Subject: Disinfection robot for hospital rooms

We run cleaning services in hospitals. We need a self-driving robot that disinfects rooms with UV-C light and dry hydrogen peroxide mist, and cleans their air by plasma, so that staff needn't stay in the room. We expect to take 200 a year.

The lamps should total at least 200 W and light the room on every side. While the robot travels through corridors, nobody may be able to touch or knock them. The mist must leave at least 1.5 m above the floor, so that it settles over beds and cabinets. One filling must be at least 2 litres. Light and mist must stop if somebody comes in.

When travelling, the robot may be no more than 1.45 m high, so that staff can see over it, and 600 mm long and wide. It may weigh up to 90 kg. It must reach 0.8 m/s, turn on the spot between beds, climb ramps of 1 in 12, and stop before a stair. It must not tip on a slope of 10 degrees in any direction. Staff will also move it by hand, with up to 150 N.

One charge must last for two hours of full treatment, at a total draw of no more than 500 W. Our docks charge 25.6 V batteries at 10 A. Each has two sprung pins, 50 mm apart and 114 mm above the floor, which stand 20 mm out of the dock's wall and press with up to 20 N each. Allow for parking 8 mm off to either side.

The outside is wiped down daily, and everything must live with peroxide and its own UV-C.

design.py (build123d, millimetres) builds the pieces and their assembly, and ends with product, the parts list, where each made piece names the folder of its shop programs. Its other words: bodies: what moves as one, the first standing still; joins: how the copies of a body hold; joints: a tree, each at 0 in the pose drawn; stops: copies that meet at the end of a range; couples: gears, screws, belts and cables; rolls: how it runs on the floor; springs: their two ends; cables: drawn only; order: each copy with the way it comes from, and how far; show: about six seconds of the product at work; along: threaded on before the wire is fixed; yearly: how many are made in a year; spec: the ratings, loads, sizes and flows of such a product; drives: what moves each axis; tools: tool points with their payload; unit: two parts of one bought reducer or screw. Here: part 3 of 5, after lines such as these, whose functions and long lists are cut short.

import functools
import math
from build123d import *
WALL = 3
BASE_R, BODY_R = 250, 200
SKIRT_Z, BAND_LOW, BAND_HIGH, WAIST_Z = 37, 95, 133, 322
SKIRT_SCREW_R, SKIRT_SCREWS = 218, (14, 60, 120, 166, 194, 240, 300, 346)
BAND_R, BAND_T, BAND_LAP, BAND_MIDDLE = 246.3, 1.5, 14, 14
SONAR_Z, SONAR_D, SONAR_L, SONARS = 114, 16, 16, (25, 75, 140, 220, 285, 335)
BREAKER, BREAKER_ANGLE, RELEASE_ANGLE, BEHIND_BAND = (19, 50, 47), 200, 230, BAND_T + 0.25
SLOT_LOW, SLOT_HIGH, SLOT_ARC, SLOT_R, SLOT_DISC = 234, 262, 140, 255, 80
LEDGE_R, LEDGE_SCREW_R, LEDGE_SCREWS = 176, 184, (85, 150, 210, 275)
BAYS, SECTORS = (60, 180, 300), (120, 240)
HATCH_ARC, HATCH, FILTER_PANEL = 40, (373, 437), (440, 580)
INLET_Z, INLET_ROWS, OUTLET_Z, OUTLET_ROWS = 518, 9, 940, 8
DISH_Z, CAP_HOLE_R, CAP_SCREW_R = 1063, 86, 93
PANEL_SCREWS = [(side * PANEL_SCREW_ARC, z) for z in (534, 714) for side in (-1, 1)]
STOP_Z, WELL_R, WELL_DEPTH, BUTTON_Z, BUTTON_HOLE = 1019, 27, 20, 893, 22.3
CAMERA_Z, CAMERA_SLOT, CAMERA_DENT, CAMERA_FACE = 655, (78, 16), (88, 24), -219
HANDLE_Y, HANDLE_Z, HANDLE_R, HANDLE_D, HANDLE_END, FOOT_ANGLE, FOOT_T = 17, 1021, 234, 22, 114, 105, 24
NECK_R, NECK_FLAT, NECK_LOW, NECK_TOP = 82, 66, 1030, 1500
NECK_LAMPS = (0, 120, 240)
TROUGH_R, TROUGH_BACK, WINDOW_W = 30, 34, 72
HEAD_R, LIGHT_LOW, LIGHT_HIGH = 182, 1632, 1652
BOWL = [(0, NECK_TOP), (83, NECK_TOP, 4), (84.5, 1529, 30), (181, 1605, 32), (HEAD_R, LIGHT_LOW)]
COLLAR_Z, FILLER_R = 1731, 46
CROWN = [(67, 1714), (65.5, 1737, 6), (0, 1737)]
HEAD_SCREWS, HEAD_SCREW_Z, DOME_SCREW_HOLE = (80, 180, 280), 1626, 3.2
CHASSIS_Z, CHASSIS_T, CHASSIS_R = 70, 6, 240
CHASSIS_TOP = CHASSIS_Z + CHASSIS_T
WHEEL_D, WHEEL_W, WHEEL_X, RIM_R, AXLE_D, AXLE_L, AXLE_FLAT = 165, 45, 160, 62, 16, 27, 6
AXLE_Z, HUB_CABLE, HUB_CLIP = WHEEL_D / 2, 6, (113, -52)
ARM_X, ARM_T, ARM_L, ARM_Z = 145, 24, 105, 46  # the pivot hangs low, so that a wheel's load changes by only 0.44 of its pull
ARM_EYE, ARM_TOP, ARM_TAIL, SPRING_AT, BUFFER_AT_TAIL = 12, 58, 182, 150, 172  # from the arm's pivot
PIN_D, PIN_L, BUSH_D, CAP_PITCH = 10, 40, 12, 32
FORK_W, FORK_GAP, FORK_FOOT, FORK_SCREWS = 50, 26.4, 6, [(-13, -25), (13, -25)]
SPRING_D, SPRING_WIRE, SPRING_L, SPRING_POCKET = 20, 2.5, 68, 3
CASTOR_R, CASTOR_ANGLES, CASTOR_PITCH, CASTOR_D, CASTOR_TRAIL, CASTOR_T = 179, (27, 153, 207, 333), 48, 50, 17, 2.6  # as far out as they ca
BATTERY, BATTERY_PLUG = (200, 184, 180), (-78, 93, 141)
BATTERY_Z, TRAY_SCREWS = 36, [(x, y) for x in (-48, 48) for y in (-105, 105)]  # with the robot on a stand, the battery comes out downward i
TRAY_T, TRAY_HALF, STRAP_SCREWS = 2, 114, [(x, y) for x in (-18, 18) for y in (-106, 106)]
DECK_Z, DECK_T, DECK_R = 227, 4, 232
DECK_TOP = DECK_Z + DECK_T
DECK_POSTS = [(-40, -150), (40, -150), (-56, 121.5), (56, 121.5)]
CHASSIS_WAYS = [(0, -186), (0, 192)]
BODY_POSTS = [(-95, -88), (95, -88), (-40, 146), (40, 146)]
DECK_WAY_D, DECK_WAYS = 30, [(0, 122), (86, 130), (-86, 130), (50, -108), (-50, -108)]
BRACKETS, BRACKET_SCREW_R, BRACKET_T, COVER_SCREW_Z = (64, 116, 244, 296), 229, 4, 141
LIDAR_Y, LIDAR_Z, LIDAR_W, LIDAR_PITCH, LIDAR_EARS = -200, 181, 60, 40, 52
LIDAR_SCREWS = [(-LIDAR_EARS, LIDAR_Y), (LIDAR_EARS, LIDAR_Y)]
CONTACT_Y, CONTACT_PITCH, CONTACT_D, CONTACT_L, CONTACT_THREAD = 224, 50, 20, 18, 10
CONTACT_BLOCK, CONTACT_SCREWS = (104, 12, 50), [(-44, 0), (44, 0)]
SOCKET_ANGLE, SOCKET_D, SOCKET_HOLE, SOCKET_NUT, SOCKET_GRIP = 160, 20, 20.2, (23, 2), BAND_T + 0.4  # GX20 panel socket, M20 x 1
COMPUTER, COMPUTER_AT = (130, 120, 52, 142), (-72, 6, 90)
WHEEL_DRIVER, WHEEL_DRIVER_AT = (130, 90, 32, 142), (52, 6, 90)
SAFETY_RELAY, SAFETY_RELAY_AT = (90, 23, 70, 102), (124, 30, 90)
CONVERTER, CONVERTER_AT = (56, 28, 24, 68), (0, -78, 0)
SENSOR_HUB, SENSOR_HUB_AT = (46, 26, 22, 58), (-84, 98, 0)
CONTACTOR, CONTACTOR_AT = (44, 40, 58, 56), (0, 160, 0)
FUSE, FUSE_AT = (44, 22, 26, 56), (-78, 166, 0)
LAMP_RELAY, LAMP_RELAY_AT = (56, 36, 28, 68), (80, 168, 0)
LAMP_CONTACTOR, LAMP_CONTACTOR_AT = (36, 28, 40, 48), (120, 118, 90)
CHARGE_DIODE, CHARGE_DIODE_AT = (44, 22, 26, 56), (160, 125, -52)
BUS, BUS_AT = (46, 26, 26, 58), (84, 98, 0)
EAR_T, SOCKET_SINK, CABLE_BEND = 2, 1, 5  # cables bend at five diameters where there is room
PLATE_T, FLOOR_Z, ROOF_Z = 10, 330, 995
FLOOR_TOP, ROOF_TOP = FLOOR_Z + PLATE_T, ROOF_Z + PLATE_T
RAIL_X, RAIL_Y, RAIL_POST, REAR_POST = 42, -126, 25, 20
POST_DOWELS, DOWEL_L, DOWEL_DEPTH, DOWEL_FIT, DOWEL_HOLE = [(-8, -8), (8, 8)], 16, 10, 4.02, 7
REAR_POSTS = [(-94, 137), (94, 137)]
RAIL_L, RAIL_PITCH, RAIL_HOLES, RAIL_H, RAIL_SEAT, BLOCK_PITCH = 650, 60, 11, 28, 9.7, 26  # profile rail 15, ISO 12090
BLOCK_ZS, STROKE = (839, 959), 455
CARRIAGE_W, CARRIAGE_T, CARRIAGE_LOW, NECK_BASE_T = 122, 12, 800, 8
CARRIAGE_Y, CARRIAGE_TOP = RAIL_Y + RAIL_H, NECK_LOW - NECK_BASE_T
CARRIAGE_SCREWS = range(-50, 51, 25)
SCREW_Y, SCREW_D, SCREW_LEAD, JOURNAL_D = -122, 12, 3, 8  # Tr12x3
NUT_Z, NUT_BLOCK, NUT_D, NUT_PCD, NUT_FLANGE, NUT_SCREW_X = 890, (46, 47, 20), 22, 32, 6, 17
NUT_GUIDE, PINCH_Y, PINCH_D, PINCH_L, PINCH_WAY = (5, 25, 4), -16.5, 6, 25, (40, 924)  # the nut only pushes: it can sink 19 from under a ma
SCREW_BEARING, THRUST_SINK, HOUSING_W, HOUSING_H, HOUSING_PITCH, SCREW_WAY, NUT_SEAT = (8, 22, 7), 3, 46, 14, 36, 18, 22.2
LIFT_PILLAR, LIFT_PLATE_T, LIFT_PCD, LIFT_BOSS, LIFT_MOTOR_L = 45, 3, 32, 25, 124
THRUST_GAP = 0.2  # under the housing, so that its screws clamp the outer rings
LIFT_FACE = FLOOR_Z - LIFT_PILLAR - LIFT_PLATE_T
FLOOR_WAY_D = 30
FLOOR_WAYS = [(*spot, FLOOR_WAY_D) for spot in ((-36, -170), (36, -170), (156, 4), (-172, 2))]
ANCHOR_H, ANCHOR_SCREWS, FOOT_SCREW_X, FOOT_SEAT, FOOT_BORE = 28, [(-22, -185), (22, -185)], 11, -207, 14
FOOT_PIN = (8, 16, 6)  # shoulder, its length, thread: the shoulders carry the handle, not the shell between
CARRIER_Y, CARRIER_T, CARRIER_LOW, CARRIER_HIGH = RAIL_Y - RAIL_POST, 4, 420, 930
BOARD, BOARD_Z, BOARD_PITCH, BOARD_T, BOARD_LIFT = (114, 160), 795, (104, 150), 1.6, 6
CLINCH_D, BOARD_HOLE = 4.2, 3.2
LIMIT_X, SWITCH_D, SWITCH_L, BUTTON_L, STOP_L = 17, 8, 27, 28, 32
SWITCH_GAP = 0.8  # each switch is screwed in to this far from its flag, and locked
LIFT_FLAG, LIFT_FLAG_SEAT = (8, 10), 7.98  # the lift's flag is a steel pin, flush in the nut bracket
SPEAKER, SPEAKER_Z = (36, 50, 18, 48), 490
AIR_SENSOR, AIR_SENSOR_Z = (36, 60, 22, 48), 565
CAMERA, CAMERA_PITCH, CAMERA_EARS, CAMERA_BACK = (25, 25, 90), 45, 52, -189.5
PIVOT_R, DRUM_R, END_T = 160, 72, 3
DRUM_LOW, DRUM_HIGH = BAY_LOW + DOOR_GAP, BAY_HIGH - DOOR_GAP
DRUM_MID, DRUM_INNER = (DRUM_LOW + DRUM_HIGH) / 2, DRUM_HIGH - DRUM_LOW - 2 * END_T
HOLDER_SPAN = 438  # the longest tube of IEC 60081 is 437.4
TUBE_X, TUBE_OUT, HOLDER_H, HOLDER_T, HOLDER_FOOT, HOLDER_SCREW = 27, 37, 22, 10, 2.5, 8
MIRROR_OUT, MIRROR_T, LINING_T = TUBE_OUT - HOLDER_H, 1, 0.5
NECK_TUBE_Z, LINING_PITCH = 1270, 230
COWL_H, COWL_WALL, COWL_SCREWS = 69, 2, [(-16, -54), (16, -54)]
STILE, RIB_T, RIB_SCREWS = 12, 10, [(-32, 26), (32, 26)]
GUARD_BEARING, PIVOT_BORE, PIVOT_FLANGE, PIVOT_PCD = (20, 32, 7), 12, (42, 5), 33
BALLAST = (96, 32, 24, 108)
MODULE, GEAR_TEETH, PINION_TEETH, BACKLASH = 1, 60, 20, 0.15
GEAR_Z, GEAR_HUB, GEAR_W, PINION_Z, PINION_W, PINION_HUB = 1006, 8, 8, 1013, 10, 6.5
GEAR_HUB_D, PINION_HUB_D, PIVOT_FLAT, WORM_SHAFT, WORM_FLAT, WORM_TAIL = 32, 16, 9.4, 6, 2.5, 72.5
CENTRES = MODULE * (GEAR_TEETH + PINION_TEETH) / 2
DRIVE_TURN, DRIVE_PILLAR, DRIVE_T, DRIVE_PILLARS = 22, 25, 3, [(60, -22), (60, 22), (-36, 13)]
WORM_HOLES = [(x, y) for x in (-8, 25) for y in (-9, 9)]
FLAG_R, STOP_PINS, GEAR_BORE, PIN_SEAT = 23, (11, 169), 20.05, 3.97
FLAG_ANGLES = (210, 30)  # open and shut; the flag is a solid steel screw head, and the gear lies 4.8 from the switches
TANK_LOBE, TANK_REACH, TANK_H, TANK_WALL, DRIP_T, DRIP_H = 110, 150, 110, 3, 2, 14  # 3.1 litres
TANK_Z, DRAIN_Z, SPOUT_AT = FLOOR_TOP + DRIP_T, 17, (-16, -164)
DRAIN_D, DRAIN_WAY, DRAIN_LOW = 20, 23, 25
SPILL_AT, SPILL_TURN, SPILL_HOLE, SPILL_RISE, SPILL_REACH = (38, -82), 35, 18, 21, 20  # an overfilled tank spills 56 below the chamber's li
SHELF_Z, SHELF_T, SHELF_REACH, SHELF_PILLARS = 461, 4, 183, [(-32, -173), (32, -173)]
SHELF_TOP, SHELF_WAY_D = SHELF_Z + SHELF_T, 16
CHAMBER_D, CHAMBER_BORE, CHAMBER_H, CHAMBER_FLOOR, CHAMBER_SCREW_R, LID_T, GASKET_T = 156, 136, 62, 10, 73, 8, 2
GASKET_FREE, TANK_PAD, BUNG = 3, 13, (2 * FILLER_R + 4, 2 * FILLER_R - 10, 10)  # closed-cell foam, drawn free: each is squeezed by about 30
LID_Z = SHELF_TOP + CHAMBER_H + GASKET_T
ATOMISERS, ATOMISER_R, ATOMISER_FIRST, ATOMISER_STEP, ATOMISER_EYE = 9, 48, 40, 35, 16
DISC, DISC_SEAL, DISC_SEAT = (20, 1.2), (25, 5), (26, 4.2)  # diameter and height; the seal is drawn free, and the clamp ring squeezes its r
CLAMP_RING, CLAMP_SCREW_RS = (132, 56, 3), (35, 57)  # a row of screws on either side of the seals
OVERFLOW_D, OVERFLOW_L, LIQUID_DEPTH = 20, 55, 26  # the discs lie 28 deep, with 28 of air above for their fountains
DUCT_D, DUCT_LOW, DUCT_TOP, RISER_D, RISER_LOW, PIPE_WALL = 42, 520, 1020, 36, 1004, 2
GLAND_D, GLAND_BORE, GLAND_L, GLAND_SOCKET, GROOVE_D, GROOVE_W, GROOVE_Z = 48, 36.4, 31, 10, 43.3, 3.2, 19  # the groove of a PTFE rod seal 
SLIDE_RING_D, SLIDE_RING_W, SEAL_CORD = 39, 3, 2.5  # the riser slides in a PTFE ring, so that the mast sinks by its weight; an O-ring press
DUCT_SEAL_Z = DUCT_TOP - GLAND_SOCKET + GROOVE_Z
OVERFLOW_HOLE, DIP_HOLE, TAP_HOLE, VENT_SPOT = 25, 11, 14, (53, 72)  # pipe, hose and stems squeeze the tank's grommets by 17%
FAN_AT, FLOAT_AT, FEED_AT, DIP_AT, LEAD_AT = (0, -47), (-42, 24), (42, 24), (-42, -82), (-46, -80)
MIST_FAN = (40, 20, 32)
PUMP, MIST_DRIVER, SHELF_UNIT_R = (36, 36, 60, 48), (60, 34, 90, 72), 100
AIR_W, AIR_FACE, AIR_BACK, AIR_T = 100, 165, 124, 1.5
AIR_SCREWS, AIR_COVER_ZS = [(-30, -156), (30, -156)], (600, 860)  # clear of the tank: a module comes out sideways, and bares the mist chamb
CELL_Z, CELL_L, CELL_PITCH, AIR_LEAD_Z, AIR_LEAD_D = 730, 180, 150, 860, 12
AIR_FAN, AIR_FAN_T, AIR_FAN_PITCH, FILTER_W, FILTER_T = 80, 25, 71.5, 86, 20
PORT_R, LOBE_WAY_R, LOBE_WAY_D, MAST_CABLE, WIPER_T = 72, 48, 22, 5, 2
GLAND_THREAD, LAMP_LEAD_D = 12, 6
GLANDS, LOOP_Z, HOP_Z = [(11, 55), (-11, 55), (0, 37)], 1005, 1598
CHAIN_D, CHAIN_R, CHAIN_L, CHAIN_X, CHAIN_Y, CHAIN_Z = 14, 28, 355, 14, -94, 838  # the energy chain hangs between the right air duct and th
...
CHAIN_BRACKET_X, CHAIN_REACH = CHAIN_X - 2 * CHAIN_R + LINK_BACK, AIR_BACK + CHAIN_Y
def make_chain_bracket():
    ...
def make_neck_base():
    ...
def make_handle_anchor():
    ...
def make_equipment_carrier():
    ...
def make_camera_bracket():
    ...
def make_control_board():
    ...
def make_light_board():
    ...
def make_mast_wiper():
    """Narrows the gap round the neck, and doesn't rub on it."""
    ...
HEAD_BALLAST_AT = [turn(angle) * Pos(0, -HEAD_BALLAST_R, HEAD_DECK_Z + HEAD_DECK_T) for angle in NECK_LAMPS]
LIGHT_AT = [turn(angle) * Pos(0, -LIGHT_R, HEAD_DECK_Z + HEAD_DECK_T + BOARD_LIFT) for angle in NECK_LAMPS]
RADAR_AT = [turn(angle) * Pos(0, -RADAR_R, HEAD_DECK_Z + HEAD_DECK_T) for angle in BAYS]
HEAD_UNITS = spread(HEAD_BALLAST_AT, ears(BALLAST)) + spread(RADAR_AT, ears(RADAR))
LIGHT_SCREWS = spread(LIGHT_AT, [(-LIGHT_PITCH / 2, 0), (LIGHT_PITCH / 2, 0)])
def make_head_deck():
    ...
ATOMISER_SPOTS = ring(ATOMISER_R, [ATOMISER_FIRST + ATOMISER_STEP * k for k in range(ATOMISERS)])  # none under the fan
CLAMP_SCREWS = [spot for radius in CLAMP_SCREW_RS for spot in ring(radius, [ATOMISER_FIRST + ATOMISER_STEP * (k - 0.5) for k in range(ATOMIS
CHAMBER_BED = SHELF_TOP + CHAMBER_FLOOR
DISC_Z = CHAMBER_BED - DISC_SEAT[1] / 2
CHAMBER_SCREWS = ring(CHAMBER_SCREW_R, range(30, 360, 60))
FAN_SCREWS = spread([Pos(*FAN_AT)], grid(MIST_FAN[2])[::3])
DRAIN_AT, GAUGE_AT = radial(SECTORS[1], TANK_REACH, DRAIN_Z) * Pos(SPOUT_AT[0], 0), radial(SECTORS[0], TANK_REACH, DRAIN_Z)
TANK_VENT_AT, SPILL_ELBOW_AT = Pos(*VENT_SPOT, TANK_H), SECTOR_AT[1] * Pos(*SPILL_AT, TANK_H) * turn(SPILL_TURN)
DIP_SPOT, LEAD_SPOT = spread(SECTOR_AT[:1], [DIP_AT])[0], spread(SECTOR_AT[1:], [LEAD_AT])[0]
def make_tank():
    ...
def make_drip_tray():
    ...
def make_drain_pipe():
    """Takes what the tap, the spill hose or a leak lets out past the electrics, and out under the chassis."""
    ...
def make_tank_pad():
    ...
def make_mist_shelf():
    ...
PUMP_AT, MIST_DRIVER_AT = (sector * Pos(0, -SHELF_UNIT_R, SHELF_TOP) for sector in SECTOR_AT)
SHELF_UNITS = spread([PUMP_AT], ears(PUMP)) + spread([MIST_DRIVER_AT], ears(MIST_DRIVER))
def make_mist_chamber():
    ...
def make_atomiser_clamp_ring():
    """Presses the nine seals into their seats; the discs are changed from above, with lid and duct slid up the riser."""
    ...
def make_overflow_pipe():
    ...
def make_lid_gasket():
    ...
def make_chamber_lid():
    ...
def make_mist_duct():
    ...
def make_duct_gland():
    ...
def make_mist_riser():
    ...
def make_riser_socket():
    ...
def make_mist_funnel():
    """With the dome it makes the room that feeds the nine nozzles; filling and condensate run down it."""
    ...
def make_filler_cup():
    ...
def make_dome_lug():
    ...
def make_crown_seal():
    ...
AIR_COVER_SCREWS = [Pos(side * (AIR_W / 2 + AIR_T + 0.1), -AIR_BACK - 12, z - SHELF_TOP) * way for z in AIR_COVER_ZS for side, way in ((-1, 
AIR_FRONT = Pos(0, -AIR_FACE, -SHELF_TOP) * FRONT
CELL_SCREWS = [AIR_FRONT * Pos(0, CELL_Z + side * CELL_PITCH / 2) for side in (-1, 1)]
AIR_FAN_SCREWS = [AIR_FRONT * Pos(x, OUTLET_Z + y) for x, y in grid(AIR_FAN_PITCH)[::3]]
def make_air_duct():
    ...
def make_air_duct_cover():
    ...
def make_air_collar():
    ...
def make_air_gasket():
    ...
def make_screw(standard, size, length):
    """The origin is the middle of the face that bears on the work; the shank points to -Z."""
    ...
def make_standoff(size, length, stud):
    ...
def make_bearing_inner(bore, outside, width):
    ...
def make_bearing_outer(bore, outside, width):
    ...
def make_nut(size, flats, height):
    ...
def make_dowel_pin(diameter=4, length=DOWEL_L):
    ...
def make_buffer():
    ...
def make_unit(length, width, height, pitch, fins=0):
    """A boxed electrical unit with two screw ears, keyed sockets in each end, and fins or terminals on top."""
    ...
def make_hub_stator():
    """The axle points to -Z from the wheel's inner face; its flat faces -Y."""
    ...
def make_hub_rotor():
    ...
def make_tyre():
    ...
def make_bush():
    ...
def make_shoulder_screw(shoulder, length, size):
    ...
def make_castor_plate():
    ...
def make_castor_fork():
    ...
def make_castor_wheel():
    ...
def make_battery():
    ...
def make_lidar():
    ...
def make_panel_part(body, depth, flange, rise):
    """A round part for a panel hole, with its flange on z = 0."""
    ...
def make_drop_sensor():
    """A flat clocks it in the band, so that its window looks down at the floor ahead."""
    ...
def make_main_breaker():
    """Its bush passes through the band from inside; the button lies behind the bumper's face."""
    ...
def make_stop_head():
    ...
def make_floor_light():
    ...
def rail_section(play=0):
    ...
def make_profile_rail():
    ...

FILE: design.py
def make_rail_block():
    with BuildPart() as block:
        slab(34, 23.7, -19.7, 19.7, [(0, RAIL_H - 11.85)])
        slab(33, 22.5, -31, 31, [(0, 15.55)])  # end caps with their seals
        extrude(rail_section(0.05), 31, both=True, mode=CUT)
        holes(4, [Pos(x, RAIL_H, z) * BACK for x, z in grid(BLOCK_PITCH)], 5)
    return block.part


THRUST_Z = FLOOR_TOP - THRUST_SINK


def make_lead_screw():
    """Bought with its ends machined; z = 0 is the underside of the thrust bearings."""
    with BuildPart() as screw:
        rod(6, -28, -8)
        rod(JOURNAL_D, -8, ROOF_Z + SCREW_BEARING[2] - THRUST_Z)
        rod(SCREW_D, 2 * SCREW_BEARING[2], ROOF_Z - THRUST_Z)
    return screw.part


def make_lead_nut():
    with BuildPart() as nut:
        rod(NUT_D, 0, 24)
        rod(NUT_PCD + 9, -NUT_FLANGE, 0)
        holes(SCREW_D + 0.1, [(0, 0)])
        holes(CLEAR[NUT_GUIDE[0]], ring(NUT_PCD / 2, (90, 270)))
    return nut.part


def make_lift_coupling():
    with BuildPart() as coupling:
        add(sleeve(20, 6, 32))
        holes(JOURNAL_D, [FLIP], 16)
        for z in (12, 15.5, 19):  # the beam's slits
            lathe([(6, z), (10, z), (10, z + 1), (6, z + 1)], CUT)
    return coupling.part


def make_lift_motor():
    with BuildPart() as motor:
        rod(LIFT_BOSS, 0, 2.5)
        rod(42, -41.5, 0)
        rod(41, -108.5, -41.5)
        rod(38, -LIFT_MOTOR_L, -108.5)  # encoder
        holes(4, ring(LIFT_PCD / 2, range(0, 360, 90)), 8)
        holes(JOURNAL_D + 0.1, [(0, 0, 2.5)], 10.6)
    return motor.part


def make_flat_shaft(diameter, flat, low, high, flat_from):
    with BuildPart() as shaft:
        rod(diameter, low, high)
        slab(2, diameter, flat_from, high, [(flat + 1, 0)], mode=CUT)
    return shaft.part


def make_guard_motor():
    """The shaft leaves downward through z = 0."""
    with BuildPart() as motor:
        slab(46, 32, 0, 25, [(8.5, 0)], 3)
        rod(10, -0.8, 0)
        rod(24.4, 31.5, WORM_TAIL - 10, [(0, 12.5)], plane=Plane.YZ)
        rod(22, WORM_TAIL - 10, WORM_TAIL, [(0, 12.5)], plane=Plane.YZ)  # encoder
        holes(WORM_SHAFT + 0.1, [Pos(0, 0, -1) * FLIP], 21.1)
        holes(3, under(WORM_HOLES, 0), 5)
    return motor.part


def make_proximity_switch():
    """Its face is z = 0, and it looks down."""
    with BuildPart() as switch:
        rod(SWITCH_D, 0, SWITCH_L)
    return switch.part


def make_pinch_switch():
    """Its plunger is held in by the lead nut's flange at z = 0; its lock nut bears on the nut bracket."""
    with BuildPart() as switch:
        rod(2.5, 0, 1)
        rod(PINCH_D, 1, PINCH_L)
        hexagon(8, NUT_BLOCK[2], NUT_BLOCK[2] + 2.5)
    return switch.part


def make_depth_camera():
    with BuildPart() as camera:
        slab(CAMERA[0], CAMERA[2], 0, CAMERA[1], radius=12)
        holes(9, level([(0, y) for y in (-25, -8, 25)], CAMERA[1]), 1)
        holes(3, under(ring(CAMERA_PITCH / 2, (0, 180)), 0), 5)
    return camera.part


def make_fan(size, depth, pitch, hole):
    with BuildPart() as fan:
        slab(size, size, 0, depth, radius=3)
        holes(size - 3, [(0, 0)])
        holes(hole, grid(pitch))
        rod(0.42 * size, 0, depth - 2)
        slab(size - 2, 3, 0, 2)
        with Locations(*[turn(360 * k / 7) * Pos(0.32 * size, 0, depth / 2 + 1) * Rot(40, 0, 0) for k in range(7)]):
            Box(0.26 * size, 0.18 * size, 1)
    return fan.part


def make_atomiser():
    with BuildPart() as disc:
        Cylinder(DISC[0] / 2, DISC[1])
    return disc.part


def make_atomiser_seal():
    with BuildPart() as seal:
        Cylinder(DISC_SEAL[0] / 2, DISC_SEAL[1])
        Hole(ATOMISER_EYE / 2)
        add(make_atomiser(), mode=CUT)
    return seal.part


def make_level_switch():
    with BuildPart() as switch:
        rod(8, -LID_T, 0)
        rod(6, -40, -LID_T)
        hexagon(12, 0, 6)
    return switch.part


def make_feed_elbow():
    with BuildPart() as elbow:
        rod(8, -LID_T, 0)
        hexagon(11, 0, 13)
        rod(6, 0, 16, [(0, 8)], plane=Plane.XZ)
        holes(3, [(0, 0, 9.5)], 20)
        holes(2.5, [Pos(0, -16, 8) * FRONT], 16)
    return elbow.part


BARBED_STEM = [(0, -9), (3.8, -9), (5, -5.2), (4.5, -5.2), (4.5, 2), (0, 2)]


def make_tank_vent():
    with BuildPart() as vent:
        lathe(BARBED_STEM)
        rod(17, 2, 6)
        holes(5, [Pos(0, 0, -9) * FLIP], 13)
    return vent.part


def make_drain_valve():
    """Its spout points to -Y, into the drain pipe; its handle stands up to the hatch."""
    out = -SPOUT_AT[1] - TANK_REACH
    with BuildPart() as valve:
        lathe(BARBED_STEM)
        hexagon(16, 2, out + 7)
        rod(8, 0, DRAIN_Z, [(0, out)], plane=Plane(FRONT))
        rod(5, 0, 28, [(0, -out)], plane=Plane(BACK))
        slab(20, 4, out - 3, out + 3, [(0, 29)])
        holes(5, [Pos(0, -DRAIN_Z, out) * FRONT, Pos(0, 0, -9) * FLIP], 13)
    return valve.part


def make_tank_gauge():
    with BuildPart() as gauge:
        lathe(BARBED_STEM)
        hexagon(16, 2, 18)
        holes(5, [Pos(0, 0, -9) * FLIP], 13)
    return gauge.part


def make_spill_elbow():
    with BuildPart() as elbow:
        lathe([(0, -9), (5.8, -9), (7, -5.2), (6.5, -5.2), (6.5, 2), (7.5, 2), (7.5, SPILL_RISE + 8), (0, SPILL_RISE + 8)])
        rod(13, 0, SPILL_REACH, [(0, SPILL_RISE)], plane=Plane.XZ)
        holes(10, [(0, 0, SPILL_RISE + 6)], SPILL_RISE + 15)
        holes(9, [Pos(0, -SPILL_REACH, SPILL_RISE) * FRONT], SPILL_REACH)
    return elbow.part


def make_grommet(hole, panel):
    r = hole / 2
    with BuildPart() as grommet:
        lathe([(r - 3, -2), (r, -2), (r + 1.4, 0), (r, 0), (r, panel), (r + 1.4, panel), (r, panel + 2), (r - 3, panel + 2)])
    return grommet.part


def make_cable_clip(d):
    with BuildPart() as clip:
        slab(16, 20, 0, 1, radius=2)
        slab(10, d + 4, 1, d + 3.5)
        holes(d, [Pos(0, 0, 1.5 + d / 2) * RIGHT])
    return clip.part

def make_chain_link():
    """An end link of the energy chain: the cables pass along Z, and its back lies toward +X."""
    with BuildPart() as link:
        slab(LINK_W, LINK_W, -LINK_H / 2, LINK_H / 2, [(LINK_BACK - LINK_W / 2, 0)])
        slab(LINK_W, CHAIN_D, -LINK_H / 2, LINK_H / 2, [(LINK_BACK - LINK_T - LINK_W / 2, 0)], mode=CUT)
        holes(CLEAR[3], LINK_SCREWS)
    return link.part


def make_cable_gland():
    with BuildPart() as gland:
        rod(GLAND_THREAD, -NECK_BASE_T, 0)
        hexagon(15, 0, 16)
        holes(MAST_CABLE + 0.4, [(0, 0)])
    return gland.part


def make_plasma_cell():
    """Air passes along Y between its electrode plates."""
    with BuildPart() as cell:
        slab(92, CELL_L, 0, 36)
        slab(6, CELL_L, 8, 33, [(8 * k, 0) for k in range(-5, 6)], mode=CUT)
        holes(4, under(ring(CELL_PITCH / 2, (0, 180)), 0), 6)
    return cell.part


def make_air_filter():
    with BuildPart() as pack:
        slab(FILTER_W - 0.4, FILTER_W - 0.4, 0, FILTER_T, radius=1)
        slab(3, FILTER_W - 10, 3, FILTER_T, [(7 * k, 0) for k in range(-5, 6)], mode=CUT)
    return pack.part


# ---------------------------------------------------------------- Where the copies and their screws go
def each(frames, places):
    return [frame * place for frame in frames for place in places]


HUB_AT = [Pos(side * WHEEL_X, 0, AXLE_Z) * turn(90 * side) * FRONT for side in (-1, 1)]
FORK_AT = each(ARM_AT, [Rot(0, 180, 0)])
CAP_AT = each(ARM_AT, [Pos(0, ARM_L, AXLE_RISE - AXLE_FLAT - CHASSIS_T)])
CASTOR_WHEEL_AT = each(CASTOR_AT, [Pos(-CASTOR_TRAIL, 0, CASTOR_D / 2 - CHASSIS_Z) * FRONT])
SONAR_AT = [radial(angle, BAND_R, SONAR_Z) for angle in SONARS]
SOCKET_AT, BREAKER_AT, RELEASE_AT = (radial(angle, BAND_R, SONAR_Z) for angle in (SOCKET_ANGLE, BREAKER_ANGLE, RELEASE_ANGLE))
CONTACT_AT = [Pos(side * CONTACT_PITCH / 2, CONTACT_Y + CONTACT_BLOCK[1] / 2, SONAR_Z) * BACK for side in (-1, 1)]
TAIL_BUFFERS = spread(ARM_AT, [(0, BUFFER_AT_TAIL)])
BUFFER_AT = [*under(TAIL_BUFFERS, CHASSIS_TOP), *level(TAIL_BUFFERS, CHASSIS_Z),
             *under([(x, CARRIAGE_Y + CARRIAGE_T / 2) for x in (-RAIL_X, RAIL_X)], FLOOR_TOP), *level([(x, CARRIAGE_Y - 7.5) for x in (-RAIL_X, RAIL_X)], ROOF_Z)]
DRUM_AT = each(BAY_AT, [Pos(0, 0, DRUM_MID)])
END_AT = each(DRUM_AT, [Rot(0, angle, 0) * Pos(0, 0, DRUM_LOW - DRUM_MID) for angle in (0, 180)])
GUARD_BEARING_AT = each(BAY_AT, [Pos(0, 0, FLOOR_TOP - GUARD_BEARING[2]), Pos(0, 0, ROOF_Z)])
GUARD_BALLAST_AT = each(DRUM_AT, [Pos(x, y + STILE / 2) * BACK * turn(90) for x, y in STILES])
TUBE_AT = [*each(DRUM_AT, [Pos(x, -TUBE_OUT) for x in (-TUBE_X, TUBE_X)]), *(turn(angle) * Pos(0, -TROUGH_R - LINING_T - HOLDER_H, NECK_TUBE_Z) for angle in NECK_LAMPS)]
HOLDER_AT = each(TUBE_AT, [Rot(0, angle, 0) * Pos(0, 0, HOLDER_SPAN / 2) for angle in (0, 180)])
DRIVE_TOP = ROOF_TOP + DRIVE_PILLAR + DRIVE_T
WORM_AT = each(DRIVE_AT, [Pos(CENTRES, 0, DRIVE_TOP)])
PINION_AT = each(DRIVE_AT, [Pos(CENTRES, 0, PINION_Z) * turn(180 / PINION_TEETH)])
GEAR_TOP = GEAR_Z + GEAR_HUB + GEAR_W
SWITCH_AT = [*each(DRIVE_AT, level(ring(FLAG_R, FLAG_ANGLES), GEAR_TOP + HEADS["ISO4017"][6][1] + SWITCH_GAP)),
             *(Pos(LIMIT_X, CARRIAGE_Y - NUT_BLOCK[1] - SWITCH_GAP, z) * FRONT for z in LIMIT_ZS)]
SWITCH_NUT_AT = [*each(DRIVE_AT, level(ring(FLAG_R, FLAG_ANGLES), DRIVE_TOP)),
                 *(CARRIER_FACE * Pos(LIMIT_X, z) * side for side in (Pos(0, 0, -CARRIER_T) * FLIP, Pos()) for z in LIMIT_ZS)]
TANK_AT, CHAIN_BRACKET_AT = Pos(0, 0, TANK_Z), LINK_AT[0] * Pos(LINK_BACK, 0)
THRUST_AT = [Pos(0, SCREW_Y, THRUST_Z + k * SCREW_BEARING[2]) for k in (0, 1)]
AIR_AT = each(SECTOR_AT, [Pos(0, 0, SHELF_TOP)])
BOARD_AT = CARRIER_FACE * Pos(0, BOARD_Z, BOARD_LIFT)
CAMERA_AT = Pos(0, CAMERA_BACK, CAMERA_Z) * FRONT
STOP_SEAT = STOP_AT * Pos(0, 0, -WELL_DEPTH)
HANDLE_FOOT_AT = [FOOT_AT[0] * Pos(0, 0, HANDLE_Z), FOOT_AT[1] * Pos(0, 0, HANDLE_Z) * Rot(0, 180, 0)]
LID_TOP = LID_Z + LID_T
FEED_ELBOW_AT = Pos(*FEED_AT, LID_TOP) * turn(SECTORS[0] + 50)

SCREWS = {  # name: standard, size, length; a nylon patch locks the structural screws, as liquid lockers craze ABS
    **{f"Patch-lock button screw M{d}x{length}": ("ISO7380", d, length) for d, length in ((3, 6), (3, 8), (4, 6), (4, 8), (4, 12), (5, 8), (5, 10), (5, 12), (6, 8), (8, 20))},
    **{f"Patch-lock cap screw M{d}x{length}": ("ISO4762", d, length) for d, length in ((4, 16), (4, 30), (5, 20), (5, 35), (6, 12), (6, 16))},
    "Patch-lock hexagon screw M6x8": ("ISO4017", 6, 8),
    **{f"Countersunk screw M4x{length}": ("ISO10642", 4, length) for length in (8, 10, 12)},
    **{f"Tapping screw {d}x{length}": ("TAPPING", d, length) for d, length in ((2.9, 9.5), (2.9, 13), (2.9, 32), (3.5, 9.5), (3.5, 16), (3.5, 19))},
    **{f"Patch-lock set screw M{d}x6": ("ISO4026", d, 6) for d in (3, 4)},
}
FASTENINGS = {  # joint: its screw, and where each bears
    "castors": ("Patch-lock button screw M6x8", each(CASTOR_AT, under(grid(CASTOR_PITCH), -CASTOR_T))),
    "axle caps": ("Patch-lock cap screw M6x16", each(CAP_AT, under([(0, -CAP_PITCH / 2), (0, CAP_PITCH / 2)], 0))),
    "forks": ("Patch-lock cap screw M6x12", under(spread(ARM_AT, FORK_SCREWS), CHASSIS_Z - FORK_FOOT)),
    "battery strap": ("Patch-lock button screw M5x8", level(STRAP_SCREWS, CHASSIS_TOP + TRAY_T)),
    "battery tray": ("Patch-lock button screw M6x8", under(TRAY_SCREWS, CHASSIS_Z - TRAY_T)),
    "chassis units": ("Patch-lock button screw M4x6", level(CHASSIS_UNITS, CHASSIS_TOP + EAR_T)),
    "band": ("Patch-lock button screw M5x10", level(ring(BRACKET_SCREW_R, BRACKETS), CHASSIS_TOP + BRACKET_T)),
    "base covers": ("Countersunk screw M4x10", COVER_SCREWS),
    "contacts": ("Patch-lock cap screw M5x20", each(CONTACT_AT, under([(0, 0)], -CONTACT_BLOCK[1]))),
    "contact block": ("Tapping screw 3.5x16", under(spread([Pos(0, CONTACT_Y)], CONTACT_SCREWS), CHASSIS_Z)),
    "deck posts": ("Patch-lock button screw M8x20", under(DECK_POSTS, CHASSIS_Z)),
    "body posts": ("Patch-lock button screw M8x20", under(BODY_POSTS, DECK_Z)),
    "spring seats": ("Patch-lock cap screw M6x16", level(SPRINGS, DECK_TOP)),
    "lidar": ("Patch-lock button screw M3x6", under([(x, LIDAR_Y) for x in (-LIDAR_PITCH / 2, LIDAR_PITCH / 2)], LIDAR_Z - EAR_T)),
    "lidar bracket": ("Patch-lock button screw M4x6", under(LIDAR_SCREWS, DECK_Z - EAR_T)),
    "deck units": ("Patch-lock button screw M4x6", level(DECK_UNITS, DECK_TOP + EAR_T)),
    "deck": ("Patch-lock button screw M8x20", level(DECK_POSTS, DECK_TOP)),
    "skirts": ("Patch-lock button screw M5x12", under(ring(SKIRT_SCREW_R, SKIRT_SCREWS), SKIRT_Z - WALL)),
    "ledge": ("Patch-lock button screw M4x8", level(ring(LEDGE_SCREW_R, LEDGE_SCREWS), SLOT_LOW)),
    "frame posts": ("Patch-lock button screw M8x20", under(RAIL_POSTS + REAR_POSTS, FLOOR_Z)),
    "rails": ("Patch-lock cap screw M4x16", [Pos(x, RAIL_Y + RAIL_SEAT, FRAME_MID + z) * BACK for x in (-RAIL_X, RAIL_X) for z in RAIL_ZS]),
    "thrust housing": ("Patch-lock cap screw M4x30", level(HOUSING_SCREWS, FLOOR_TOP + THRUST_GAP + HOUSING_H)),
    "lift motor": ("Patch-lock button screw M4x8", level(spread([Pos(0, SCREW_Y)], ring(LIFT_PCD / 2, range(0, 360, 90))), LIFT_FACE + LIFT_PLATE_T)),
    "lift motor plate": ("Patch-lock button screw M4x12", under(HOUSING_SCREWS, LIFT_FACE)),
    "body": ("Patch-lock button screw M8x20", level(BODY_POSTS, FLOOR_TOP)),
    "rail blocks": ("Patch-lock cap screw M4x16", [Pos(x, CARRIAGE_Y + CARRIAGE_T, z) * BACK for x, z in BLOCK_SCREWS]),
    "nut bracket": ("Patch-lock cap screw M5x20", [Pos(x, CARRIAGE_Y + CARRIAGE_T, NUT_MID) * BACK for x in (-NUT_SCREW_X, NUT_SCREW_X)]),
    "chamber": ("Tapping screw 3.5x16", under(CHAMBER_SCREWS, SHELF_Z)),
    "atomisers": ("Tapping screw 3.5x9.5", level(CLAMP_SCREWS, CHAMBER_BED + CLAMP_RING[2])),
    "lid": ("Tapping screw 3.5x19", level(CHAMBER_SCREWS, LID_TOP)),
    "mist fan": ("Tapping screw 2.9x32", level(FAN_SCREWS, LID_TOP + MIST_FAN[1])),
    "shelf units": ("Patch-lock button screw M4x6", level(SHELF_UNITS, SHELF_TOP + EAR_T)),
    "cells": ("Patch-lock button screw M4x6", each(AIR_AT, CELL_SCREWS)),
    "air fans": ("Patch-lock cap screw M4x30", each(AIR_AT, AIR_FAN_SCREWS)),
    "air covers": ("Tapping screw 2.9x9.5", each(AIR_AT, AIR_COVER_SCREWS)),
    "chain bracket": ("Tapping screw 2.9x9.5", [CHAIN_BRACKET_AT * Pos(x, CHAIN_BRACKET_T - CHAIN_REACH) * BACK for x in CHAIN_BRACKET_SCREWS]),
    "chain links": ("Patch-lock button screw M3x8", each(LINK_AT, each([Pos(LINK_BACK - LINK_T, 0)], LINK_SCREWS))),
    "air feet": ("Tapping screw 3.5x9.5", under(spread(SECTOR_AT, AIR_SCREWS), SHELF_Z)),
    "shelf": ("Patch-lock button screw M5x12", level(spread(SECTOR_AT, SHELF_PILLARS), SHELF_TOP)),
    "cowls": ("Tapping screw 2.9x9.5", each(END_AT, under(COWL_SCREWS, 0))),
    "pivots": ("Patch-lock button screw M3x8", each(END_AT, [Rot(0, 180, 0) * place for place in level(PIVOT_SCREWS, PIVOT_FLANGE[1])])),
    "stiles": ("Patch-lock button screw M4x12", each(END_AT, under(STILES, 0))),
    "door ribs": ("Tapping screw 2.9x9.5", each(END_AT, under(RIB_SCREWS, 0))),
    "guard ballasts": ("Patch-lock button screw M4x8", each(GUARD_BALLAST_AT, level(ears(BALLAST), EAR_T))),
    "guard holders": ("Patch-lock button screw M3x8", each(HOLDER_AT[:12], [Pos(0, HOLDER_H - HOLDER_FOOT, -HOLDER_SCREW) * FRONT])),
    "neck holders": ("Patch-lock button screw M3x6", each(HOLDER_AT[12:], [Pos(0, HOLDER_H - HOLDER_FOOT, -HOLDER_SCREW) * FRONT])),
    "neck reflectors": ("Patch-lock button screw M3x6", each([turn(angle) * Pos(0, 0, NECK_TUBE_Z) for angle in NECK_LAMPS], each(LINING_SCREWS, [Pos(0, 0, LINING_T)]))),
    "roof": ("Patch-lock button screw M8x20", level(RAIL_POSTS + REAR_POSTS, ROOF_TOP)),
    "air heads": ("Tapping screw 3.5x16", level(spread(SECTOR_AT, AIR_SCREWS), ROOF_TOP)),
    "gears": ("Patch-lock set screw M4x6", each(DRIVE_AT, [Pos(-PIVOT_FLAT - 6, 0, GEAR_Z + GEAR_HUB / 2) * LEFT])),
    "flags": ("Patch-lock hexagon screw M6x8", each(DRIVE_AT, level([polar(FLAG_R, FLAG_ANGLES[0])], GEAR_TOP))),
    "guard motors": ("Patch-lock button screw M3x6", each(WORM_AT, under(WORM_HOLES, -DRIVE_T))),
    "pinions": ("Patch-lock set screw M3x6", each(PINION_AT, [Pos(WORM_FLAT + 6, 0, PINION_W + PINION_HUB / 2) * RIGHT])),
    "guard drives": ("Patch-lock button screw M4x8", each(DRIVE_AT, level(DRIVE_PILLARS, DRIVE_TOP))),
    "anchors": ("Patch-lock cap screw M5x35", level(spread(FOOT_AT, ANCHOR_SCREWS), ROOF_TOP + ANCHOR_H)),
    "neck": ("Patch-lock cap screw M5x20", under(ring(PORT_R, BAYS), CARRIAGE_TOP)),
    "neck base": ("Patch-lock cap screw M5x20", level([(x, CARRIAGE_Y + CARRIAGE_T / 2) for x in CARRIAGE_SCREWS], NECK_LOW)),
    "carrier": ("Patch-lock button screw M4x8", each([CARRIER_FACE], level(CARRIER_SCREWS, 0))),
    "camera": ("Patch-lock button screw M3x6", each([CAMERA_AT], under(ring(CAMERA_PITCH / 2, (0, 180)), -EAR_T))),
    "carrier units": ("Patch-lock button screw M4x6", each([CARRIER_FACE], level(CARRIER_UNITS, EAR_T))),
    "control board": ("Patch-lock button screw M3x6", each([BOARD_AT], level(BOARD_HOLES, BOARD_T))),
    "front shell": ("Patch-lock button screw M4x8", [radial(angle, BODY_R, z) for angle, z in PANEL_SCREWS]),
    "rear shells": ("Countersunk screw M4x12", each(SECTOR_AT, SHELL_SCREWS)),
    "hatches": ("Countersunk screw M4x8", each(SECTOR_AT, hatch_screws(HATCH) + hatch_screws(FILTER_PANEL))),
    "shoulder cap": ("Patch-lock button screw M4x12", level(ring(CAP_SCREW_R, BAYS), DISH_Z + WIPER_T)),
    "head deck": ("Patch-lock button screw M5x12", level(ring(PORT_R, BAYS), HEAD_DECK_Z + HEAD_DECK_T)),
    "head units": ("Patch-lock button screw M4x6", level(HEAD_UNITS, HEAD_DECK_Z + HEAD_DECK_T + EAR_T)),
    "light boards": ("Patch-lock button screw M3x6", level(LIGHT_SCREWS, HEAD_DECK_Z + HEAD_DECK_T + BOARD_LIFT + BOARD_T)),
    "dome": ("Tapping screw 2.9x13", [radial(angle, on_line(*BOWL[-2:], HEAD_SCREW_Z + 2.8), HEAD_SCREW_Z) for angle in HEAD_SCREWS]),
}
STANDOFFS = {  # name: thread, length, stud, places
    "Skirt standoff": (5, CHASSIS_Z - SKIRT_Z - WALL, 6, under(ring(SKIRT_SCREW_R, SKIRT_SCREWS), CHASSIS_Z)),
    "Lift standoff": (4, LIFT_PILLAR, 0, level(HOUSING_SCREWS, FLOOR_Z - LIFT_PILLAR)),
    "Shelf standoff": (5, SHELF_Z - TANK_Z, 10, level(spread(SECTOR_AT, SHELF_PILLARS), TANK_Z)),
    "Drive standoff": (4, DRIVE_PILLAR, 8, each(DRIVE_AT, level(DRIVE_PILLARS, ROOF_TOP))),
    "Cap standoff": (4, DISH_Z - WALL - ROOF_TOP, 8, level(ring(CAP_SCREW_R, BAYS), ROOF_TOP)),
    "Head standoff": (5, HEAD_PILLAR, 12, level(ring(PORT_R, BAYS), NECK_TOP + WALL)),
    "Board standoff": (3, BOARD_LIFT, 6, level(LIGHT_SCREWS, HEAD_DECK_Z + HEAD_DECK_T)),
}


def placed(piece, places):
    return [place * piece for place in places]


def screws(name):
    return placed(make_screw(*SCREWS[name]), [place for screw, places in FASTENINGS.values() if screw == name for place in places])


def standoffs(name):
    return placed(make_standoff(*STANDOFFS[name][:3]), STANDOFFS[name][3])


if __name__ == "__main__":
    assembly = Compound(children=[
        Pos(0, 0, CHASSIS_Z) * make_chassis_plate(),  # Chassis plate-1
        *placed(make_castor_plate(), CASTOR_AT),  # Castor plate
        *placed(make_castor_fork(), CASTOR_AT),  # Castor fork
        *placed(make_castor_wheel(), CASTOR_WHEEL_AT),  # Castor wheel
        *placed(make_arm_fork(), FORK_AT),  # Arm fork
        *placed(make_swing_arm(), ARM_AT),  # Swing arm
        *placed(make_bush(), each(ARM_AT, [way * Pos(0, 0, ARM_T / 2) for way in (LEFT, RIGHT)])),  # Arm bush
        *placed(make_shoulder_screw(PIN_D, PIN_L, 8), each(FORK_AT, [Pos(FORK_W / 2, 0) * RIGHT])),  # Shoulder screw
        *placed(make_axle_cap(), CAP_AT),  # Axle cap
        *placed(make_hub_stator(), HUB_AT),  # Hub motor stator
        *placed(make_hub_rotor(), HUB_AT),  # Hub motor rotor
        *placed(make_tyre(), HUB_AT),  # Tyre
        *placed(make_wheel_spring(), level(SPRINGS, SPRING_Z)),  # Wheel spring
        *placed(make_spring_seat(), level(SPRINGS, SPRING_Z + SPRING_L)),  # Spring seat
        *placed(make_buffer(), BUFFER_AT),  # Rubber buffer
        Pos(0, 0, CHASSIS_Z) * FLIP * make_battery_tray(),  # Battery tray-1
        Pos(0, 0, BATTERY_Z) * make_battery(),  # Battery-1
        Pos(0, 0, BATTERY_Z + BATTERY[2]) * make_battery_pad(),  # Battery pad-1
        Pos(0, 0, CHASSIS_TOP) * make_battery_strap(),  # Battery strap-1
        stand(CONTACTOR_AT, CHASSIS_TOP) * make_unit(*CONTACTOR),  # Contactor-1
        stand(FUSE_AT, CHASSIS_TOP) * make_unit(*FUSE),  # Fuse block-1
        stand(LAMP_CONTACTOR_AT, CHASSIS_TOP) * make_unit(*LAMP_CONTACTOR),  # Treatment contactor-1
        stand(LAMP_RELAY_AT, CHASSIS_TOP) * make_unit(*LAMP_RELAY),  # Treatment relay-1
        stand(CHARGE_DIODE_AT, CHASSIS_TOP) * make_unit(*CHARGE_DIODE),  # Charge diode-1
        *placed(make_grommet(20, CHASSIS_T), level(CHASSIS_WAYS, CHASSIS_Z)),  # Chassis grommet
        *placed(make_cable_clip(HUB_CABLE), [Pos(side * HUB_CLIP[0], HUB_CLIP[1], CHASSIS_TOP) * turn(90) for side in (-1, 1)]),  # Motor cable clip
        *placed(make_drop_sensor(), DROP_AT),  # Drop sensor
        *placed(make_floor_light(), [Pos(0, 0, CHASSIS_Z) * turn(angle) for angle in (0, 180)]),  # Floor light
        Pos() * make_sensor_band(),  # Sensor band-1
        *placed(make_band_bracket(), [turn(angle) * Pos(0, -BRACKET_SCREW_R, CHASSIS_TOP) for angle in BRACKETS]),  # Band bracket
        *placed(make_panel_part(SONAR_D - 0.2, SONAR_L, SONAR_D + 4, 1.5), SONAR_AT),  # Ultrasonic sensor
        SOCKET_AT * make_panel_part(SOCKET_D, SONAR_L, SOCKET_D + 4, 3),  # Charging socket-1
        SOCKET_AT * Pos(0, 0, -SOCKET_GRIP) * FLIP * make_nut(SOCKET_D, *SOCKET_NUT),  # Charging socket nut-1
        BREAKER_AT * make_main_breaker(),  # Main breaker-1
        RELEASE_AT * make_panel_part(SONAR_D - 0.2, BUTTON_L, SONAR_D + 4, 2),  # Brake release switch-1
        *placed(make_nut(SONAR_D - 0.2, 19, 3), [RELEASE_AT * Pos(0, 0, -BEHIND_BAND) * FLIP, BREAKER_AT]),  # Socket nut
        Pos(0, CONTACT_Y, CHASSIS_TOP) * make_contact_block(),  # Contact block-1
        *placed(make_charging_contact(), CONTACT_AT),  # Charging contact
        *placed(make_deck_post(), level(DECK_POSTS, CHASSIS_TOP)),  # Deck post
        Pos(0, 0, DECK_Z) * make_deck(),  # Deck-1
        *placed(make_body_post(), level(BODY_POSTS, DECK_TOP)),  # Body post
        Pos(0, LIDAR_Y, DECK_Z) * FLIP * make_lidar_bracket(),  # Lidar bracket-1
        Pos(0, LIDAR_Y, LIDAR_Z) * make_lidar(),  # Lidar-1
        stand(COMPUTER_AT, DECK_TOP) * make_unit(*COMPUTER, fins=13),  # Computer-1
        stand(WHEEL_DRIVER_AT, DECK_TOP) * make_unit(*WHEEL_DRIVER, fins=9),  # Wheel driver-1
        stand(SAFETY_RELAY_AT, DECK_TOP) * make_unit(*SAFETY_RELAY),  # Safety relay-1
        stand(CONVERTER_AT, DECK_TOP) * make_unit(*CONVERTER),  # Converter-1
        stand(SENSOR_HUB_AT, DECK_TOP) * make_unit(*SENSOR_HUB),  # Sensor hub-1
        stand(BUS_AT, DECK_TOP) * make_unit(*BUS),  # Distribution block-1
        Pos() * make_apron(),  # Apron-1
        Pos() * make_skirt(),  # Skirt-1
        *placed(make_bumper(), [turn(0), turn(180)]),  # Bumper
        Pos() * make_front_base_cover(),  # Front base cover-1
        Pos() * make_rear_base_cover(),  # Rear base cover-1
        Pos(0, 0, DECK_TOP) * make_cover_ledge(),  # Cover ledge-1
        Pos(0, 0, SLOT_LOW) * make_slot_liner(),  # Slot liner-1
        Pos(0, 0, FLOOR_Z) * make_floor_plate(),  # Floor plate-1
        Pos(0, 0, ROOF_Z) * make_roof_plate(),  # Roof plate-1
        *placed(make_rail_post(), level(RAIL_POSTS, FRAME_MID)),  # Rail post
        *placed(make_dowel_pin(), level(FRAME_DOWELS, FLOOR_TOP + DOWEL_DEPTH - DOWEL_L) + level(FRAME_DOWELS, ROOF_Z - DOWEL_DEPTH)),  # Frame dowel
        *placed(make_rear_post(), [Pos(*spot, FRAME_MID) * turn(-angle) for spot, angle in zip(REAR_POSTS, SECTORS)]),  # Rear post
        *placed(make_profile_rail(), [Pos(x, RAIL_Y, FRAME_MID) for x in (-RAIL_X, RAIL_X)]),  # Profile rail
        *placed(make_rail_block(), [Pos(x, RAIL_Y, z) for z in BLOCK_ZS for x in (-RAIL_X, RAIL_X)]),  # Rail block
        THRUST_AT[0] * make_lead_screw(),  # Lead screw-1
        Pos(0, SCREW_Y, NUT_Z) * make_lead_nut(),  # Lead nut-1
        *placed(make_bearing_inner(*SCREW_BEARING), THRUST_AT),  # Thrust bearing inner
        *placed(make_bearing_outer(*SCREW_BEARING), THRUST_AT),  # Thrust bearing outer
        Pos(0, SCREW_Y, ROOF_Z) * make_bearing_inner(*SCREW_BEARING),  # Top bearing inner-1
        Pos(0, SCREW_Y, ROOF_Z) * make_bearing_outer(*SCREW_BEARING),  # Top bearing outer-1
        *placed(make_nut(8, 13, 4), [THRUST_AT[0] * FLIP * Pos(0, 0, z) for z in (0, 4)]),  # Bearing nut
        Pos(0, SCREW_Y, FLOOR_TOP + THRUST_GAP) * make_thrust_housing(),  # Thrust housing-1
        Pos(0, SCREW_Y, LIFT_FACE) * make_lift_motor_plate(),  # Lift motor plate-1
        Pos(0, SCREW_Y, LIFT_FACE) * make_lift_motor(),  # Lift motor-1
        Pos(0, SCREW_Y, LIFT_FACE) * make_flat_shaft(JOURNAL_D, 3, -8, 22, 6),  # Lift motor shaft-1
        Pos(0, SCREW_Y, LIFT_FACE + 9) * make_lift_coupling(),  # Lift coupling-1

        Pos(0, SCREW_Y, NUT_Z) * make_nut_bracket(),  # Nut bracket-1
        Pos(LIMIT_X, CARRIAGE_Y - NUT_BLOCK[1], NUT_MID) * BACK * make_dowel_pin(*LIFT_FLAG),  # Lift flag-1
        *placed(make_shoulder_screw(*NUT_GUIDE), under([(x, SCREW_Y) for x in (-NUT_PCD / 2, NUT_PCD / 2)], NUT_Z - NUT_GUIDE[1])),  # Nut guide screw
        Pos(0, SCREW_Y + PINCH_Y, NUT_Z) * make_pinch_switch(),  # Pinch switch-1
        Pos(0, CARRIAGE_Y + CARRIAGE_T / 2, CARRIAGE_TOP) * make_mast_plate(),  # Mast plate-1
        Pos(0, 0, CARRIAGE_TOP) * make_neck_base(),  # Neck base-1
        *placed(make_cable_gland(), level(GLANDS, NECK_LOW)),  # Cable gland
        CHAIN_BRACKET_AT * make_chain_bracket(),  # Chain bracket-1
        *placed(make_chain_link(), LINK_AT),  # Energy chain end
        *placed(make_grommet(FLOOR_WAY_D, PLATE_T), [Pos(x, y, FLOOR_Z) for x, y, _ in FLOOR_WAYS]),  # Floor grommet
        *placed(make_grommet(DECK_WAY_D, DECK_T), level(DECK_WAYS, DECK_Z)),  # Deck grommet
        *placed(make_grommet(AIR_LEAD_D, AIR_T), each(AIR_AT, [AIR_FRONT * Pos(0, AIR_LEAD_Z, -AIR_T)])),  # Duct grommet
        Pos(0, 0, NECK_LOW) * make_neck(),  # Neck-1
        *placed(make_neck_reflector(), [turn(angle) * Pos(0, 0, NECK_TUBE_Z) for angle in NECK_LAMPS]),  # Neck reflector
        Pos() * make_head_bowl(),  # Head bowl-1
        Pos(0, 0, HEAD_DECK_Z) * make_head_deck(),  # Head deck-1
        *placed(make_light_board(), LIGHT_AT),  # Light board
        *placed(make_unit(*RADAR), RADAR_AT),  # Presence sensor
        Pos(0, 0, LIGHT_LOW) * make_light_band(),  # Light band-1
        Pos() * make_head_dome(),  # Head dome-1
        *placed(make_mist_nozzle(), PAD_AT),  # Mist nozzle
        Pos() * make_mist_funnel(),  # Mist funnel-1
        Pos(0, 0, COLLAR_Z - WALL) * make_filler_cup(),  # Filler cup-1
        *placed(make_dome_lug(), [turn(angle) * Pos(0, 0, HEAD_SCREW_Z - LUG[2] / 2) for angle in HEAD_SCREWS]),  # Dome lug
        Pos(0, 0, FUNNEL_Z - FUNNEL_T) * FLIP * make_riser_socket(),  # Riser socket-1
        Pos(0, 0, RISER_LOW) * make_mist_riser(),  # Mist riser-1
        Pos() * make_crown(),  # Crown-1
        Pos(0, 0, CROWN[-1][1] - WALL - BUNG[2]) * make_crown_seal(),  # Crown seal-1
        *placed(make_guard_end(), END_AT),  # Guard end
        *placed(make_mirror_cowl(), each(END_AT, [Pos(0, 0, END_T)])),  # Mirror cowl
        *placed(make_door_rib(), each(END_AT, [Pos(0, 0, END_T)])),  # Door rib
        *placed(make_guard_door(), each(BAY_AT, [Pos(0, -PIVOT_R, DRUM_LOW) * turn(180)])),  # Guard door
        *placed(make_guard_stile(), each(DRUM_AT, level(STILES, 0))),  # Guard stile
        *placed(make_guard_reflector(), DRUM_AT),  # Guard reflector
        *placed(make_lower_pivot(), each(END_AT[::2], [Rot(0, 180, 0)])),  # Lower pivot
        *placed(make_bush(), each(END_AT[::2], [Pos(0, 0, END_T)])),  # Cable bush
        *placed(make_upper_pivot(), each(BAY_AT, [Pos(0, 0, DRUM_HIGH)])),  # Upper pivot
        *placed(make_bearing_inner(*GUARD_BEARING), GUARD_BEARING_AT),  # Guard bearing inner
        *placed(make_bearing_outer(*GUARD_BEARING), GUARD_BEARING_AT),  # Guard bearing outer
        *placed(make_unit(*BALLAST), GUARD_BALLAST_AT + HEAD_BALLAST_AT),  # Lamp ballast
        *placed(make_lamp_holder(), HOLDER_AT),  # Lamp holder
        *placed(make_uv_tube(), TUBE_AT),  # UV tube
        *placed(make_guard_gear(), each(DRIVE_AT, [Pos(0, 0, GEAR_Z)])),  # Guard gear
        *placed(make_guard_pinion(), PINION_AT),  # Guard pinion
        *placed(make_dowel_pin(), each(DRIVE_AT, [Pos(0, FLAG_R, GEAR_Z)]) + each(DRIVE_AT, level(ring(FLAG_R, STOP_PINS), ROOF_Z + 1))),  # Stop pin
        *placed(make_guard_motor_plate(), each(DRIVE_AT, [Pos(0, 0, DRIVE_TOP - DRIVE_T)])),  # Guard motor plate
        *placed(make_guard_motor(), WORM_AT),  # Guard motor
        *placed(make_flat_shaft(WORM_SHAFT - 0.02, WORM_FLAT, -20, 14, 3), each(WORM_AT, [turn(180 / PINION_TEETH) * FLIP])),  # Guard motor shaft
        *placed(make_proximity_switch(), SWITCH_AT),  # Limit switch
        *placed(make_nut(SWITCH_D, 13, 4), SWITCH_NUT_AT),  # Switch nut
        Pos(0, 0, FLOOR_TOP) * make_drip_tray(),  # Drip tray-1
        Pos(*DRAIN_SPOT, DRAIN_LOW) * make_drain_pipe(),  # Drain pipe-1
        TANK_AT * make_tank(),  # Tank-1
        TANK_AT * DRAIN_AT * make_drain_valve(),  # Drain valve-1
        TANK_AT * TANK_VENT_AT * make_tank_vent(),  # Tank vent-1
        TANK_AT * GAUGE_AT * make_tank_gauge(),  # Tank level sensor-1
        TANK_AT * SPILL_ELBOW_AT * make_spill_elbow(),  # Spill elbow-1
        TANK_AT * SPILL_ELBOW_AT * Pos(0, 0, -TANK_WALL) * make_grommet(SPILL_HOLE, TANK_WALL),  # Spill grommet-1
        *placed(make_grommet(TAP_HOLE, TANK_WALL), [TANK_AT * place * Pos(0, 0, -TANK_WALL) for place in (DRAIN_AT, TANK_VENT_AT, GAUGE_AT)]),  # Tap grommet
        Pos(0, 0, TANK_Z + TANK_H - TANK_WALL) * make_grommet(OVERFLOW_HOLE, TANK_WALL),  # Overflow grommet-1
        Pos(*DIP_SPOT, TANK_Z + TANK_H - TANK_WALL) * make_grommet(DIP_HOLE, TANK_WALL),  # Hose grommet-1
        *placed(make_tank_pad(), each(SECTOR_AT, [Pos(0, -122, (TANK_Z + TANK_H + SHELF_Z - TANK_PAD) / 2)])),  # Tank pad
        Pos(0, 0, SHELF_Z) * make_mist_shelf(),  # Mist shelf-1
        *placed(make_grommet(SHELF_WAY_D, SHELF_T), level([DIP_SPOT, LEAD_SPOT], SHELF_Z)),  # Shelf grommet
        Pos(0, 0, SHELF_TOP) * make_mist_chamber(),  # Mist chamber-1
        *placed(make_atomiser(), level(ATOMISER_SPOTS, DISC_Z)),  # Atomiser
        *placed(make_atomiser_seal(), level(ATOMISER_SPOTS, DISC_Z)),  # Atomiser seal
        Pos(0, 0, CHAMBER_BED) * make_atomiser_clamp_ring(),  # Atomiser clamp ring-1
        Pos(0, 0, CHAMBER_BED + LIQUID_DEPTH - OVERFLOW_L) * make_overflow_pipe(),  # Overflow pipe-1
        Pos(0, 0, LID_Z - (GASKET_T + GASKET_FREE) / 2) * make_lid_gasket(),  # Lid gasket-1
        Pos(0, 0, LID_Z) * make_chamber_lid(),  # Chamber lid-1
        Pos(0, 0, DUCT_LOW) * make_mist_duct(),  # Mist duct-1
        Pos(0, 0, DUCT_TOP - GLAND_SOCKET) * make_duct_gland(),  # Duct gland-1
        Pos(0, 0, DUCT_SEAL_Z) * Torus((SLIDE_RING_D + SEAL_CORD) / 2, SEAL_CORD / 2),  # Duct seal-1
        Pos(0, 0, DUCT_SEAL_Z - SLIDE_RING_W / 2) * sleeve(SLIDE_RING_D, RISER_D, SLIDE_RING_W),  # Duct slide ring-1
        Pos(*FAN_AT, LID_TOP) * make_fan(*MIST_FAN, CLEAR[3]),  # Mist fan-1
        Pos(*FLOAT_AT, LID_TOP) * make_level_switch(),  # Level switch-1
        FEED_ELBOW_AT * make_feed_elbow(),  # Feed elbow-1
        PUMP_AT * make_unit(*PUMP),  # Feed pump-1
        MIST_DRIVER_AT * make_unit(*MIST_DRIVER, fins=3),  # Atomiser driver-1
        *placed(make_air_duct(), AIR_AT),  # Air duct
        *placed(make_air_duct_cover(), AIR_AT),  # Air duct cover
        *placed(make_plasma_cell(), each(AIR_AT, [AIR_FRONT * Pos(0, CELL_Z, -AIR_T) * FLIP])),  # Plasma cell
        *placed(make_fan(AIR_FAN, AIR_FAN_T, AIR_FAN_PITCH, CLEAR[4]), each(AIR_AT, [AIR_FRONT * Pos(0, OUTLET_Z, -AIR_T) * FLIP])),  # Air fan
        *placed(make_nut(4, FLATS[4], 2.2), each(each(AIR_AT, AIR_FAN_SCREWS), under([(0, 0)], -AIR_T - AIR_FAN_T))),  # Fan nut
        *placed(make_air_collar(), each(AIR_AT, [AIR_FRONT * Pos(0, z) for z in (INLET_Z, OUTLET_Z)])),  # Air collar
        *placed(make_air_gasket(), each(SECTOR_AT, [Pos(0, 0, z) for z in (INLET_Z, OUTLET_Z)])),  # Air gasket
        *placed(make_air_filter(), each(AIR_AT, [AIR_FRONT * Pos(0, INLET_Z)])),  # Air filter
        Pos() * make_equipment_carrier(),  # Equipment carrier-1
        *placed(sleeve(CLINCH_D, 3, CARRIER_T + BOARD_LIFT), each([CARRIER_FACE], level(BOARD_SCREWS, -CARRIER_T))),  # Clinch standoff
        BOARD_AT * make_control_board(),  # Control board-1
        CARRIER_FACE * Pos(0, SPEAKER_Z) * make_unit(*SPEAKER),  # Speaker-1
        CARRIER_FACE * Pos(0, AIR_SENSOR_Z) * make_unit(*AIR_SENSOR),  # Air sensor-1
        CARRIER_FACE * Pos(0, CAMERA_Z) * turn(90) * make_camera_bracket(),  # Camera bracket-1
        CAMERA_AT * make_depth_camera(),  # Depth camera-1
        Pos() * make_front_shell(),  # Front shell-1
        Pos() * make_front_panel(),  # Front panel-1
        Pos(0, CAMERA_FACE + WALL, CAMERA_Z) * BACK * make_camera_window(),  # Camera window-1
        BUTTON_AT * make_panel_part(22, BUTTON_L, 28, 2.5),  # Power button-1
        BUTTON_AT * Pos(0, 0, -WALL - 1.1) * FLIP * make_nut(22, 25, 3),  # Button nut-1
        SECTOR_AT[0] * make_right_shell(),  # Right shell-1
        SECTOR_AT[1] * make_left_shell(),  # Left shell-1
        *placed(make_hatch_frame(), SECTOR_AT),  # Hatch frame
        *placed(make_service_hatch(), SECTOR_AT),  # Service hatch
        *placed(make_filter_panel(), SECTOR_AT),  # Filter panel
        *placed(make_handle_anchor(), each(FOOT_AT, [Pos(0, 0, ROOF_TOP)])),  # Handle anchor
        *placed(make_handle_foot(), HANDLE_FOOT_AT),  # Handle foot
        *placed(make_shoulder_screw(*FOOT_PIN), each(HANDLE_FOOT_AT, [Pos(x, FOOT_SEAT) * FRONT for x in (-FOOT_SCREW_X, FOOT_SCREW_X)])),  # Handle screw
        Pos(0, HANDLE_Y, HANDLE_Z) * make_handle_bar(),  # Handle bar-1
        Pos() * make_shoulder_cap(),  # Shoulder cap-1
        Pos(0, 0, DISH_Z) * make_mast_wiper(),  # Mast wiper-1
        STOP_AT * make_stop_well(),  # Stop well-1
        STOP_SEAT * make_panel_part(22, STOP_L, 30, 8),  # Emergency stop body-1
        STOP_SEAT * make_stop_head(),  # Emergency stop head-1
        STOP_SEAT * Pos(0, 0, -WALL) * FLIP * make_nut(22, 25, 3),  # Button nut-2
        *standoffs("Skirt standoff"),  # Skirt standoff
        *standoffs("Lift standoff"),  # Lift standoff
        *standoffs("Shelf standoff"),  # Shelf standoff
        *standoffs("Drive standoff"),  # Drive standoff
        *standoffs("Cap standoff"),  # Cap standoff
        *standoffs("Head standoff"),  # Head standoff
        *standoffs("Board standoff"),  # Board standoff
        *screws("Patch-lock button screw M3x6"),  # Patch-lock button screw M3x6
